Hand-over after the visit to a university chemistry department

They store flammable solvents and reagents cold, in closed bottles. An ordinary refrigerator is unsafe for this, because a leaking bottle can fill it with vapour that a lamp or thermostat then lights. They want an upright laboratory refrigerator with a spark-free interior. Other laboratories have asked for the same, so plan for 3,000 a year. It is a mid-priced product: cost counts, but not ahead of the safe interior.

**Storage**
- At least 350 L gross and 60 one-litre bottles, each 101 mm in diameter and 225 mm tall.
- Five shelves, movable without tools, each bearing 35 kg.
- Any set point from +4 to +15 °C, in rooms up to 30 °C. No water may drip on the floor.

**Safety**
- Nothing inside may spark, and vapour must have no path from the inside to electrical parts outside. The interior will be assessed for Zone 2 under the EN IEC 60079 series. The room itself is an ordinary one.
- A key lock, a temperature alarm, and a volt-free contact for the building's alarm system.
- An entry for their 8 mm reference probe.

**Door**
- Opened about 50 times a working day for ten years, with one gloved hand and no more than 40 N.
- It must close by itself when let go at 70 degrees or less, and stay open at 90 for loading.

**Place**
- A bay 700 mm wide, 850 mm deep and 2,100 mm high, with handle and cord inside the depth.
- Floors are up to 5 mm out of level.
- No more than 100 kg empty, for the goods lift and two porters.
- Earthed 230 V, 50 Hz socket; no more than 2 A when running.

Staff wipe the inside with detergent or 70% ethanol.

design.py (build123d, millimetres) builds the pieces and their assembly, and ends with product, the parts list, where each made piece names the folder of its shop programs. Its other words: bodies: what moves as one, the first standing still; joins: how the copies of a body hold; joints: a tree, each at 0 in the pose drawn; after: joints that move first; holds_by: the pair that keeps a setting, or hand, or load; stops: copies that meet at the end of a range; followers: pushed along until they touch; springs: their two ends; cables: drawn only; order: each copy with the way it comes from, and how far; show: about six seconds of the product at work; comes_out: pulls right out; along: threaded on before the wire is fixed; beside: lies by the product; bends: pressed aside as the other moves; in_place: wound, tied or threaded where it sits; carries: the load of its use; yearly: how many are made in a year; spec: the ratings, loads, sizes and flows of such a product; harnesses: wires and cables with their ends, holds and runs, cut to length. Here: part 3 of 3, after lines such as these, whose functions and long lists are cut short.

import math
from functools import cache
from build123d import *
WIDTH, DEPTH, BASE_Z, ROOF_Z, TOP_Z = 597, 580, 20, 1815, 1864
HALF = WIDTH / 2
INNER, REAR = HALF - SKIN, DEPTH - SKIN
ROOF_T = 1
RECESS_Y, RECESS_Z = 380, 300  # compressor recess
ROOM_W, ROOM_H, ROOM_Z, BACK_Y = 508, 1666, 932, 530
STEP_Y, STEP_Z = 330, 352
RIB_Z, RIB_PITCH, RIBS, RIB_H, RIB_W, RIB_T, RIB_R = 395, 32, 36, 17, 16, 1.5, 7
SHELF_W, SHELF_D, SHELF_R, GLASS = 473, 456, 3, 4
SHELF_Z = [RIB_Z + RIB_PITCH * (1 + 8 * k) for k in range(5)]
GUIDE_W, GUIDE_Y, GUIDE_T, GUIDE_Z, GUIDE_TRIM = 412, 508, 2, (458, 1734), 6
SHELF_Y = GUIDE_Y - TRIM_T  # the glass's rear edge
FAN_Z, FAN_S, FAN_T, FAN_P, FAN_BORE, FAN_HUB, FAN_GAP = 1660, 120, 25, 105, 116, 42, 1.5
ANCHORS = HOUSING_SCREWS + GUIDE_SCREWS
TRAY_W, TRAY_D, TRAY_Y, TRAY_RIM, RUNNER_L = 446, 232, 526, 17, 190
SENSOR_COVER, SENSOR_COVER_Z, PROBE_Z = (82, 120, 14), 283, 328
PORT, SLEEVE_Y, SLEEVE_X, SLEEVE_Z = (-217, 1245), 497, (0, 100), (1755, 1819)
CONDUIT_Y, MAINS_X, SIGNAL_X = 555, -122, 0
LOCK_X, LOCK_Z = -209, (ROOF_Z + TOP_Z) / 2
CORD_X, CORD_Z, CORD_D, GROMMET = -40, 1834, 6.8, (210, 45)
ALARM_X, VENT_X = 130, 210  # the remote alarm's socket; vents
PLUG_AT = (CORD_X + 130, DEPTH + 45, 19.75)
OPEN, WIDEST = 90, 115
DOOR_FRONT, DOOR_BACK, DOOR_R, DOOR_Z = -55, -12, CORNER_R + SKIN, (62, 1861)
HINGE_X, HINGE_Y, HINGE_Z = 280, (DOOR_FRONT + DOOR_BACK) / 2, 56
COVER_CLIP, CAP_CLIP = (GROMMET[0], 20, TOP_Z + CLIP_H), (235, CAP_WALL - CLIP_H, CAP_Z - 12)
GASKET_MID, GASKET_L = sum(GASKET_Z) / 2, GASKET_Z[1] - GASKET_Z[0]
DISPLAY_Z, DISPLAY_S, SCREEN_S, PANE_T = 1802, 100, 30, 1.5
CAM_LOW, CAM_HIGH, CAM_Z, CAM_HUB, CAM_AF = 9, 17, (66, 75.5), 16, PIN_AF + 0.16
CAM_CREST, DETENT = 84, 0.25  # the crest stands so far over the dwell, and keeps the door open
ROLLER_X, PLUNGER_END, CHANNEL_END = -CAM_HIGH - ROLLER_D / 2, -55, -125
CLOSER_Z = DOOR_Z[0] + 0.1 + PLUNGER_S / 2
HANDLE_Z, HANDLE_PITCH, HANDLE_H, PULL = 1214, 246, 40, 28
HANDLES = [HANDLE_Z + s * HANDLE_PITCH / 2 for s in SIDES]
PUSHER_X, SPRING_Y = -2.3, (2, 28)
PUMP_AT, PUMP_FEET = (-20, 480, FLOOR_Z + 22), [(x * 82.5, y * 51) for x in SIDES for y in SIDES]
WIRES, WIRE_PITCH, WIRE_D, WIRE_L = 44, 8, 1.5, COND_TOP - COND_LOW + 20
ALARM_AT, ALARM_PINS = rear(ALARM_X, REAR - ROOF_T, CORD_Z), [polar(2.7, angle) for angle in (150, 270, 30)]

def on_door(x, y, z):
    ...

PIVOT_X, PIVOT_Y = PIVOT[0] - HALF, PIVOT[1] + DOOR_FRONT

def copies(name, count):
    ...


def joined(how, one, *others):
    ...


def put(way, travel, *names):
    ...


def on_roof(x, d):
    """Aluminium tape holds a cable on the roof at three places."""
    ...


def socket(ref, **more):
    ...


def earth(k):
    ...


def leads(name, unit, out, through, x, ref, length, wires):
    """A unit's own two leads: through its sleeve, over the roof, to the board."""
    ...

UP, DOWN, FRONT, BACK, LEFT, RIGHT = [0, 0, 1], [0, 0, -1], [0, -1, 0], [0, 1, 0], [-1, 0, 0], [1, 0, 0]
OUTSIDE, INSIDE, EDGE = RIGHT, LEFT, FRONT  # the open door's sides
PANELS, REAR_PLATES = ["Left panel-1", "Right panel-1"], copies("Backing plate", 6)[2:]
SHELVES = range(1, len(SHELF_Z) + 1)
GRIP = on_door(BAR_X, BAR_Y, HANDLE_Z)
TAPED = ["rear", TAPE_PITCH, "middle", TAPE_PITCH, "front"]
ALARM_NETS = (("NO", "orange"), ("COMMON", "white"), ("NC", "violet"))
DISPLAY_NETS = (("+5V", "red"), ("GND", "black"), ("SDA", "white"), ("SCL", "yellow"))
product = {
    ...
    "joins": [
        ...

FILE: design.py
        # The dart is pressed in and hooks behind the retainer's lips; the magnets are drawn in, and the welded corners keep them
        *[[f"{where} {what}-{k}", f"{where} gasket-{k}", "press"] for where in ("Side", "End") for what in ("retainer", "magnet") for k in (1, 2)],
        *[[mount, other, "snap"] for mount in copies("Fan mount", 4) for other in ("Air guide-1", "Fan frame-1")],
        *joined("press", "Tray-1", "Bung-2", "Bung-3"),
        *joined("press", "Roller pin-1", "Plunger-1", "Roller-1"),  # the channel keeps the pin in; only the bearing's inner ring is fast on it
        *[[f"Lever pin-{k}", f"Handle base-{k}", "press"] for k in (1, 2)],
        ["Hinge bush-1", "Bottom cap-1", "press"], ["Hinge bush-2", "Top cap-1", "press"],  # the hinges keep them in
        ["Bung-1", "Port sleeve-1", "press"], ["Probe seal-1", "Port sleeve-1", "press"], ["Lead seal-1", "Lead sleeve-1", "press"],
        ["Alarm insert-1", "Alarm socket-1", "press"],  # the socket is sold with its insert fixed in it
        *joined("press", "Lead seal-2", "Lead sleeve-2", "Probe-1"), *joined("press", "Lead seal-3", "Sensor conduit-1", "Probe-2"),
        ["Grommet-1", "Top cover-1", "snap"], ["Cord grip-1", "Roof-1", "snap"], ["Blanking plug-1", "Door skin-1", "snap"],
        *joined("snap", "Compressor-1", *copies("Buffer", 4)),
    ],
    "joints": [
        {"name": "door", "type": "hinge", "on": "cabinet", "moves": "door", "at": [HINGE_X, HINGE_Y, HINGE_Z], "axis": UP, "range": [-OPEN, WIDEST - OPEN],
         "holds_by": ["Roller-1", "Closer cam-1"]},  # held only past the crest; from about 80 degrees down it shuts by itself
        {"name": "closer", "type": "slide", "on": "door", "moves": "plunger", "at": on_door(HINGE_X + PLUNGER_END, HINGE_Y, CLOSER_Z), "axis": BACK, "range": [-DETENT, CAM_HIGH - CAM_LOW]},
        {"name": "handle", "type": "hinge", "on": "door", "moves": "handle", "at": on_door(PIVOT_X, PIVOT_Y, HANDLE_Z), "axis": DOWN, "range": [0, PULL]},
        *[{"name": f"pusher {k}", "type": "slide", "on": "door", "moves": f"pusher {k}", "at": on_door(PUSHER_X - HALF, DOOR_FRONT, z), "axis": INSIDE, "range": [0, 6.5]}
          for k, z in enumerate(HANDLES, 1)],
        {"name": "lock", "type": "hinge", "on": "door", "moves": "bolt", "at": on_door(LOCK_X, DOOR_FRONT, LOCK_Z), "axis": INSIDE, "range": [0, 90],
         "holds_by": ["Lock plug-1", "Lock barrel-1"]},
        {"name": "key", "type": "slide", "on": "bolt", "moves": "key", "at": on_door(LOCK_X, DOOR_FRONT, LOCK_Z), "axis": OUTSIDE, "range": [0, 20], "comes_out": True},
        {"name": "fan", "type": "hinge", "on": "cabinet", "moves": "fan", "at": [0, GUIDE_Y, FAN_Z], "axis": FRONT},
        {"name": "tray", "type": "slide", "on": "cabinet", "moves": "tray", "at": [0, BACK_Y, RIB_Z], "axis": FRONT, "range": [0, BACK_Y], "comes_out": True},
        *[{"name": f"shelf {k}", "type": "slide", "on": "cabinet", "moves": f"shelf {k}", "at": [0, SHELF_Y, z], "axis": FRONT, "range": [0, GUIDE_Y], "comes_out": True}
          for k, z in zip(SHELVES, SHELF_Z)],
    ],
    "stops": [
        {"joint": "door", "at": -OPEN, "between": ["Side gasket-1", "Left panel-1"]},
        {"joint": "door", "at": WIDEST - OPEN, "between": ["Closer plate-1", "Stop pin-1"]},
        *[{"joint": "handle", "at": at, "between": ["Handle lever-1", "Handle base-1"]} for at in (0, PULL)],
    ],
    "followers": [
        {"joint": "closer", "between": ["Roller-1", "Closer cam-1"], "toward": 1},
        *[{"joint": f"pusher {k}", "between": [f"Pusher-{k}", f"Handle lever-{k}"], "toward": -1} for k in (1, 2)],
    ],
    "bends": [[gasket, "Liner-1"] for gasket in (*copies("Side gasket", 2), *copies("End gasket", 2))],  # the lips fold on the steel that covers the liner's flange
    "springs": [
        {"copy": "Closer spring-1", "from": ["door", on_door(HINGE_X + CHANNEL_END + 0.1, HINGE_Y, CLOSER_Z)], "to": ["plunger", on_door(HINGE_X + PLUNGER_END, HINGE_Y, CLOSER_Z)]},
        *[{"copy": f"Pusher spring-{k}", "from": ["door", on_door(PUSHER_X - HALF, DOOR_FRONT + SPRING_Y[1], z)],
           "to": [f"pusher {k}", on_door(PUSHER_X - HALF, DOOR_FRONT + SPRING_Y[0], z)]} for k, z in enumerate(HANDLES, 1)],
    ],
    "order": [
        {"put": ["Liner-1"]},
        put(FRONT, 530, *copies("Rib panel", 2)), put(FRONT, 480, "Frame loop-1"), put(BACK, 600, "Floor skin-1"),
        put(BACK, 30, *copies("Anchor", len(ANCHORS))), put(BACK, 30, "Evaporator sheet-1"), put(BACK, 30, "Evaporator tube-1"),
        put(BACK, 250, "Sensor conduit-1"), put(UP, 30, *copies("Lead sleeve", 2)),
        {"group": "back", "steps": [{"put": ["Back skin-1"]}, put(FRONT, 20, *REAR_PLATES)]},
        {"put": ["@back"], "path": [[0, 0, -80], [0, 250, 0]]}, put(BACK, 60, "Port sleeve-1"),
        {"group": "rails", "steps": [{"put": copies("Base rail", 2)}, put(DOWN, 20, *copies("Rivet nut", 4))]}, put(DOWN, 60, "@rails"),
        put(FRONT, 40, "Lower rail-1", "Upper rail-1"), put(UP, 1550, "Mains conduit-1"),
        {"group": "brackets", "steps": [{"put": copies("Top bracket", 2)}, put(BACK, 40, *copies("Nut plate", 2))]},
        {"group": "roof", "steps": [{"put": ["Roof-1"]}, put(UP, 60, "@brackets"), put(UP, 60, "Keeper-1"),
                                    put(DOWN, 20, *copies("Standoff", 6), *copies("Earth stud", 2)), put(FRONT, 20, *copies("Clinch nut", 4))]},
        put(UP, 60, "@roof"), put(LEFT, 60, PANELS[0]), put(RIGHT, 60, PANELS[1]),
        put(BACK, 20, *copies("Rail screw", 4), *copies("Toothed washer", 2)), put(BACK, 20, *copies("Bonding screw", 2)),
        {"put": ["Cabinet foam-1"], "in_place": "poured"},
        put(BACK, 20, "Fill cover-1"), put(DOWN, 30, *copies("Levelling foot", 4), *copies("Foot stud", 4)),
        put(DOWN, 20, "Suction line-1", "Reducer-1"), put(DOWN, 30, "Capillary-1"), put(BACK, 150, "Discharge line-1"),
        {"group": "pot", "steps": [{"put": ["Compressor-1"]}, put(DOWN, 30, *copies("Buffer", 4)), put(DOWN, 30, *copies("Buffer sleeve", 4))]},
        {"group": "compressor", "steps": [{"put": ["Compressor deck-1"]}, put(UP, 30, "@pot"), put(DOWN, 45, *copies("Compressor screw", 4)),
                                          put(UP, 20, *copies("Compressor washer", 4)), put(UP, 20, *copies("Compressor nut", 4))]},
        {"put": ["@compressor"], "path": [[-15, 0, 0], [0, 0, 30], [0, 220, 0]]}, {"put": copies("Deck screw", 4), "path": [[0, 0, 38], [0, 170, 0]]}, put(BACK, 150, "Drier-1"),
        {"group": "condenser", "steps": [{"put": ["Condenser tube-1"]}, put(BACK, 20, *copies("Condenser wire", WIRES)), put(FRONT, 20, *copies("Condenser strap", 2)),
                                         {"put": ["Condenser riser-1"], "path": [[0, 0, -20], [80, 0, 0]]}]},
        put(BACK, 180, "@condenser"), put(BACK, 30, *copies("Strap screw", 4), "Bung-1", "Cord grip-1"),
        {"put": ["Alarm socket-1", "Alarm insert-1", "Alarm pins-1"], "path": [[0, -15, 0], [0, 0, 45]]}, put(BACK, 20, "Alarm nut-1"),
        put(DOWN, 30, *copies("Lead seal", 2)), put(FRONT, 30, "Lead seal-3", "Probe seal-1"), put(DOWN, 30, "Probe-1"), put(FRONT, 30, "Probe-2"),
        put(FRONT, 550, "Sensor cover-1", "Drip strip-1"),
        {"group": "fan", "steps": [{"put": ["Air guide-1"]}, put(FRONT, 20, *copies("Fan mount", 4)), put(FRONT, 30, "Fan frame-1", "Fan rotor-1")]},
        put(FRONT, 550, "@fan"), put(FRONT, 30, *copies("Guide screw", 4)),
        put(UP, 60, "Control board-1"), put(UP, 20, *copies("Board screw", 6)), put(BACK, 50, "Mains plug-1"),
        put(UP, 20, *copies("Earth washer", 2)), put(UP, 20, *copies("Earth nut", 2)),
        put(FRONT, 530, "Fan housing-1"), put(FRONT, 110, *copies("Housing screw", 4)),
        put(FRONT, 30, "Fascia-1"), {"put": copies("Fascia screw", 2), "path": [[0, 70, 0], [0, 0, 40]]},
        put(FRONT, 20, "Fascia window-1", "Spare cover-1"), put(FRONT, 20, *copies("Spare screw", 2)),
        {"group": "lower hinge", "steps": [{"put": ["Lower hinge-1"]}, put(UP, 20, "Lower pin-1", "Stop pin-1")]},
        put(FRONT, 30, "@lower hinge"), put(FRONT, 60, *copies("Lower hinge screw", 3)),
        {"group": "gasket", "steps": [{"put": copies("Side gasket", 2)}, put(UP, GASKET_L + 20, *copies("Side magnet", 2)),
                                      {"group": "gasket ends", "steps": [{"put": copies("End gasket", 2)}, put(EDGE, WIDTH, *copies("End magnet", 2))]},
                                      put(INSIDE, 30, "@gasket ends")]},
        {"group": "plunger", "steps": [{"put": ["Plunger-1"]}, put(BACK, 20, "Roller-1"), put(UP, 20, "Roller pin-1")]},
        {"group": "handle", "steps": [{"put": ["Handle bar-1"]}, put(INSIDE, 30, *copies("Handle lever", 2)), put(INSIDE, 20, *copies("Bar screw", 4))]},
        {"group": "bases", "steps": [{"put": copies("Handle base", 2)}, {"put": copies("Pusher", 2), "path": [[0, 40, 0]]}, put(BACK, 40, *copies("Pusher spring", 2))]},
        {"group": "top cap", "steps": [{"put": ["Top cap-1"]}, put(OUTSIDE, 50, "Door magnet-1", "Cable clip-2")]},
        {"group": "door", "steps": [
            {"put": ["Door skin-1"]}, put(INSIDE, 20, *copies("Backing plate", 2)), put(UP, 100, "@top cap"), put(DOWN, 50, "Bottom cap-1"), put(INSIDE, 30, "Door liner-1"),
            put(INSIDE, 30, *copies("Side retainer", 2)), put(INSIDE, 30, *copies("End retainer", 2)), {"put": ["Door foam-1"], "in_place": "poured"}, put(INSIDE, 30, "@gasket"),
            put(DOWN, 40, "Hinge bush-1"), put(UP, 20, "Hinge bush-2"), put(DOWN, 30, "Closer cam-1"), put(DOWN, 30, "@plunger"), put(DOWN, 30, "Closer spring-1"),
            put(DOWN, 30, "Closer plate-1"), put(DOWN, 20, *copies("Closer screw", 4)),
            put(OUTSIDE, 80, "Lock barrel-1", "Lock plug-1"), put(OUTSIDE, 20, "Blanking plug-1"), put(INSIDE, 30, "Lock nut-1"),
            put(INSIDE, 20, "Lock bolt-1"), put(INSIDE, 20, "Toothed washer-5"), put(INSIDE, 20, "Bolt screw-1"),
            put(EDGE, 40, "@bases"), put(OUTSIDE, 40, *copies("Base screw", 4)), put(OUTSIDE, 50, "@handle"), put(UP, 45, *copies("Lever pin", 2))]},
        {"put": ["@door"], "path": [[0, 0, 40], [0, -100, 0]]},
        put(UP, 40, "Top cover-1"), put(BACK, 20, "Toothed washer-3", "Toothed washer-4"), put(BACK, 20, *copies("Cover screw", 2)),
        put(UP, 20, "Grommet-1", "Hole cover-1", "Cable clip-1"), put(UP, 20, "Spare screw-3"),
        {"group": "top hinge", "steps": [{"put": ["Top hinge-1"]}, put(UP, 30, "Top pin-1"), put(UP, 30, "Pin sleeve-1")]},
        put(UP, 30, "@top hinge"), put(UP, 20, *copies("Top hinge screw", 3)),
        {"group": "display", "steps": [{"put": ["Display pane-1"]}, put(INSIDE, 20, "Display-1")]}, put(OUTSIDE, 30, "@display"),
        put(UP, 30, "Hinge cover-1"), put(UP, 30, "Hinge cover screw-1"), put(OUTSIDE, 30, "Key-1"),
        {"group": "tray", "steps": [{"put": ["Tray-1"]}, put(DOWN, 20, "Bung-2", "Bung-3")]}, put(FRONT, 550, "@tray"),
        {"group": "shelves", "steps": [{"put": copies("Shelf", 5)}, put(BACK, 20, *copies("Shelf trim", 5))]}, put(FRONT, 550, "@shelves"),
    ],
    "show": [
        {"move": {"shelf 3": 260}, "seconds": 0.7}, {"move": {"shelf 3": 0}, "seconds": 0.7}, {"move": {"door": -OPEN}, "seconds": 1.4},
        {"move": {"lock": 90, "fan": 720}, "seconds": 0.6}, {"move": {"lock": 0, "fan": 1440}, "seconds": 0.6},
        {"move": {"handle": PULL, "door": 0.7 - OPEN}, "seconds": 0.6}, {"move": {"door": 0, "handle": 0}, "seconds": 1.4},
    ],
    "carries": [{"on": [f"Shelf-{k}"], "newtons": 392} for k in SHELVES],
    "beside": ["Mains plug-1"],
    "harnesses": [
        {"name": "Mains cord", "after": "Mains plug-1",
         "ends": {"plug": {"on": "Mains plug-1", "by": "mould", "at": list(PLUG_AT), "out": LEFT}, "board": socket("J1"), "earth": earth(1),
                  "strip": {"by": "strip", "at": [-20, 205, ROOF_Z + CORD_D / 2], "along": FRONT}},
         "holds": {"grip": {"by": "Cord grip-1", "at": [CORD_X, REAR - 1.5, CORD_Z], "along": FRONT}, **on_roof(-20, CORD_D)},
         "runs": [["plug", 2000, [CORD_X + 30, PLUG_AT[1], 40], [CORD_X, PLUG_AT[1], 200], [CORD_X, PLUG_AT[1] + 10, CORD_Z - 60], "grip", 154, *TAPED, 55, "strip"],
                  ["strip", 90, "board"], ["strip", 95, "earth"]],
         "cables": [{"kind": "3x1 PVC mains cord", "d": CORD_D, "from": "plug", "to": "strip",
                     "cores": [["L", "1", "1", "brown", 2], ["N", "2", "2", "blue", 2], ["PE", "3", "3", "green-yellow", 0]]}],
         "wires": [["L", "strip.1", "board.1", "1 mm2 brown", 2], ["N", "strip.2", "board.3", "1 mm2 blue", 2], ["PE", "strip.3", "earth.1", "1 mm2 green-yellow"]]},
        {"name": "Compressor cable", "after": "Mains plug-1",
         "ends": {"starter": {"on": "Compressor-1", "by": "lead", "at": [MAINS_X, PUMP_AT[1] + 30, PUMP_AT[2] + 75], "out": BACK}, "earth": earth(2),
                  "board": socket("J2"), "strip": {"by": "strip", "at": [20, 205, ROOF_Z + 3], "along": FRONT}},
         "holds": on_roof(20, 5.7),
         "runs": [["starter", 2010, *[[MAINS_X, CONDUIT_Y, z] for z in (180, RECESS_Z, ROOF_Z)], [MAINS_X + 25, 535, 1850], [CORD_X, 490, 1842], *TAPED, 55, "strip"],
                  ["strip", 100, "board"], ["strip", 100, "earth"]],
         "cables": [{"kind": "3x0.75 PVC cable", "d": 5.7, "from": "starter", "to": "strip",
                     "cores": [["L_PUMP", "1", "1", "brown", 1], ["N", "2", "2", "blue", 1], ["PE", "3", "3", "green-yellow", 0]]}],
         "wires": [["L_PUMP", "strip.1", "board.1", "0.75 mm2 brown", 1], ["N", "strip.2", "board.3", "0.75 mm2 blue", 1], ["PE", "strip.3", "earth.1", "0.75 mm2 green-yellow"]]},
        leads("Fan leads", "Fan frame-1", UP, [[0, SLEEVE_Y, z] for z in (FAN_Z + FAN_S / 2, *SLEEVE_Z)], 68, "J3", 235,
              [("FAN_PLUS", "AWG24 red", 0.17), ("FAN", "AWG24 black", 0.17)]),
        leads("Store sensor leads", "Probe-2", BACK,
              [[SIGNAL_X, y, z] for y, z in ((STEP_Y + 9, PROBE_Z), (CONDUIT_Y - 40, PROBE_Z), (CONDUIT_Y - 12, PROBE_Z + 12), *[(CONDUIT_Y, z) for z in range(369, 1820, 145)])], 84, "J4", 1895,
              [("STORE", "AWG26 white"), ("GND", "AWG26 white")]),
        leads("Air sensor leads", "Probe-1", UP, [[SLEEVE_X[1], SLEEVE_Y, z] for z in (SLEEVE_Z[0] + 10, SLEEVE_Z[1] - 20, SLEEVE_Z[1])], 100, "J5", 155,
              [("AIR", "AWG26 grey"), ("GND", "AWG26 grey")]),
        {"name": "Alarm wires", "after": "Control board-1", "holds": on_roof(ALARM_X, 3.5),  # volt-free contact, 30 V 2 A
         "ends": {"socket": {"on": "Alarm pins-1", "by": "solder", "at": [ALARM_X, REAR - ROOF_T - 10, CORD_Z], "out": FRONT,
                             "pins": {str(pin): list((ALARM_AT * Pos(*at, -10)).position) for pin, at in enumerate(ALARM_PINS, 1)}}, "board": socket("J7")},
         "runs": [{"via": ["socket", 142, *TAPED, 145, "board"], "cover": "grey sleeve"}],
         "wires": [[net, f"socket.{pin}", f"board.{pin}", f"AWG24 {colour}", 2] for pin, (net, colour) in enumerate(ALARM_NETS, 1)]},
        {"name": "Display wires", "after": "@door",  # they twist in the hollow hinge pin; the door has nothing but this isolated 5 V, and so no earth
         "ends": {"board": socket("J6", fitted_in_place=True),
                  "display": {"on": "Display-1", "by": "JST PH 4", "at": on_door(20, DOOR_FRONT + 8, DISPLAY_Z + 16), "out": BACK, "row": UP}},
         "holds": {"cover": {"by": "Cable clip-1", "at": list(COVER_CLIP), "along": FRONT}, "cap": {"by": "Cable clip-2", "at": on_door(*CAP_CLIP), "along": BACK, "after": "Cable clip-2"}},
         "runs": [{"via": ["board", 150, [180, GROMMET[1], 1840], [*GROMMET, TOP_Z], "cover", 180, *[[HINGE_X, HINGE_Y, TOP_Z + z] for z in (5, -14)],
                           "cap", 250, "display"], "cover": "sleeve"}],
         "wires": [[net, f"board.{pin}", f"display.{pin}", f"AWG26 flex {colour}", 0.04] for pin, (net, colour) in enumerate(DISPLAY_NETS, 1)]},
    ],
    "spec": {
        "size": [None, None, 1884], "grams": 81000, "volts": 230, "watts": 126, "range_c": [3, 16],
        "wetted": ["Tray-1", *copies("Shelf", 5)], "meets": ["water", "ethanol"],
        "work": [{"drive": "handle", "by": "hand", "out": "pusher 1", "travel": 6, "newtons": 50}],
        "loads": [{"in": "Condenser tube-1", "bar": 15}, {"in": "Evaporator tube-1", "bar": 6}, {"joint": "door", "newtons": 100}, {"joint": "handle", "newtons": 200}],
        "acts": [
            {"act": "unlock", "joint": "lock", "from": 90, "to": 0, "grip": "Key-1", "at": on_door(LOCK_X, DOOR_FRONT - 15, LOCK_Z), "hold": "Door skin-1",
             "by": ["wafers of the bought lock"], "curve": [[90, 150], [75, 80], [10, 80], [0, 150]], "source": "usual for a cam lock"},
            {"act": "pull the handle to break the seal", "joint": "handle", "from": 0, "to": PULL, "grip": "Handle bar-1", "at": GRIP, "hold": "Door skin-1",
             "by": [*copies("Pusher spring", 2), "suction"], "curve": [[0, 3], [2, 3], [5, 28], [14, 9], [PULL, 6]], "source": "worked"},
            {"act": "door", "joint": "door", "from": -OPEN, "to": WIDEST - OPEN, "grip": "Handle bar-1", "at": GRIP, "hold": "Liner-1",
             "by": ["Closer spring-1", *copies("Side magnet", 2), *copies("End magnet", 2), "suction"],
             "curve": [[-90, 35], [-89, 2], [-45, 2.7], [-10, 1.9], [-2, -0.5], [0, 0.7], [25, 0.7]], "source": "worked"},
            {"act": "drawer", "joint": "shelf 3", "from": 0, "to": 420, "grip": "Shelf-3", "at": [0, SHELF_Y - SHELF_D + 10, SHELF_Z[2] + GLASS], "hold": "Liner-1",
             "by": [["Shelf-3", rib] for rib in copies("Rib panel", 2)], "curve": [[0, 8], [5, 6.5], [420, 6.5]], "source": "worked"},
            {"act": "draw the thaw-water tray", "joint": "tray", "from": 0, "to": 400, "grip": "Tray-1", "at": [0, TRAY_Y - TRAY_D + 81, RIB_Z + 8], "hold": "Liner-1",
             "by": [["Tray-1", rib] for rib in copies("Rib panel", 2)], "curve": [[0, 1.5], [5, 1.1], [400, 1.1]], "source": "worked"},
        ],
    },
}
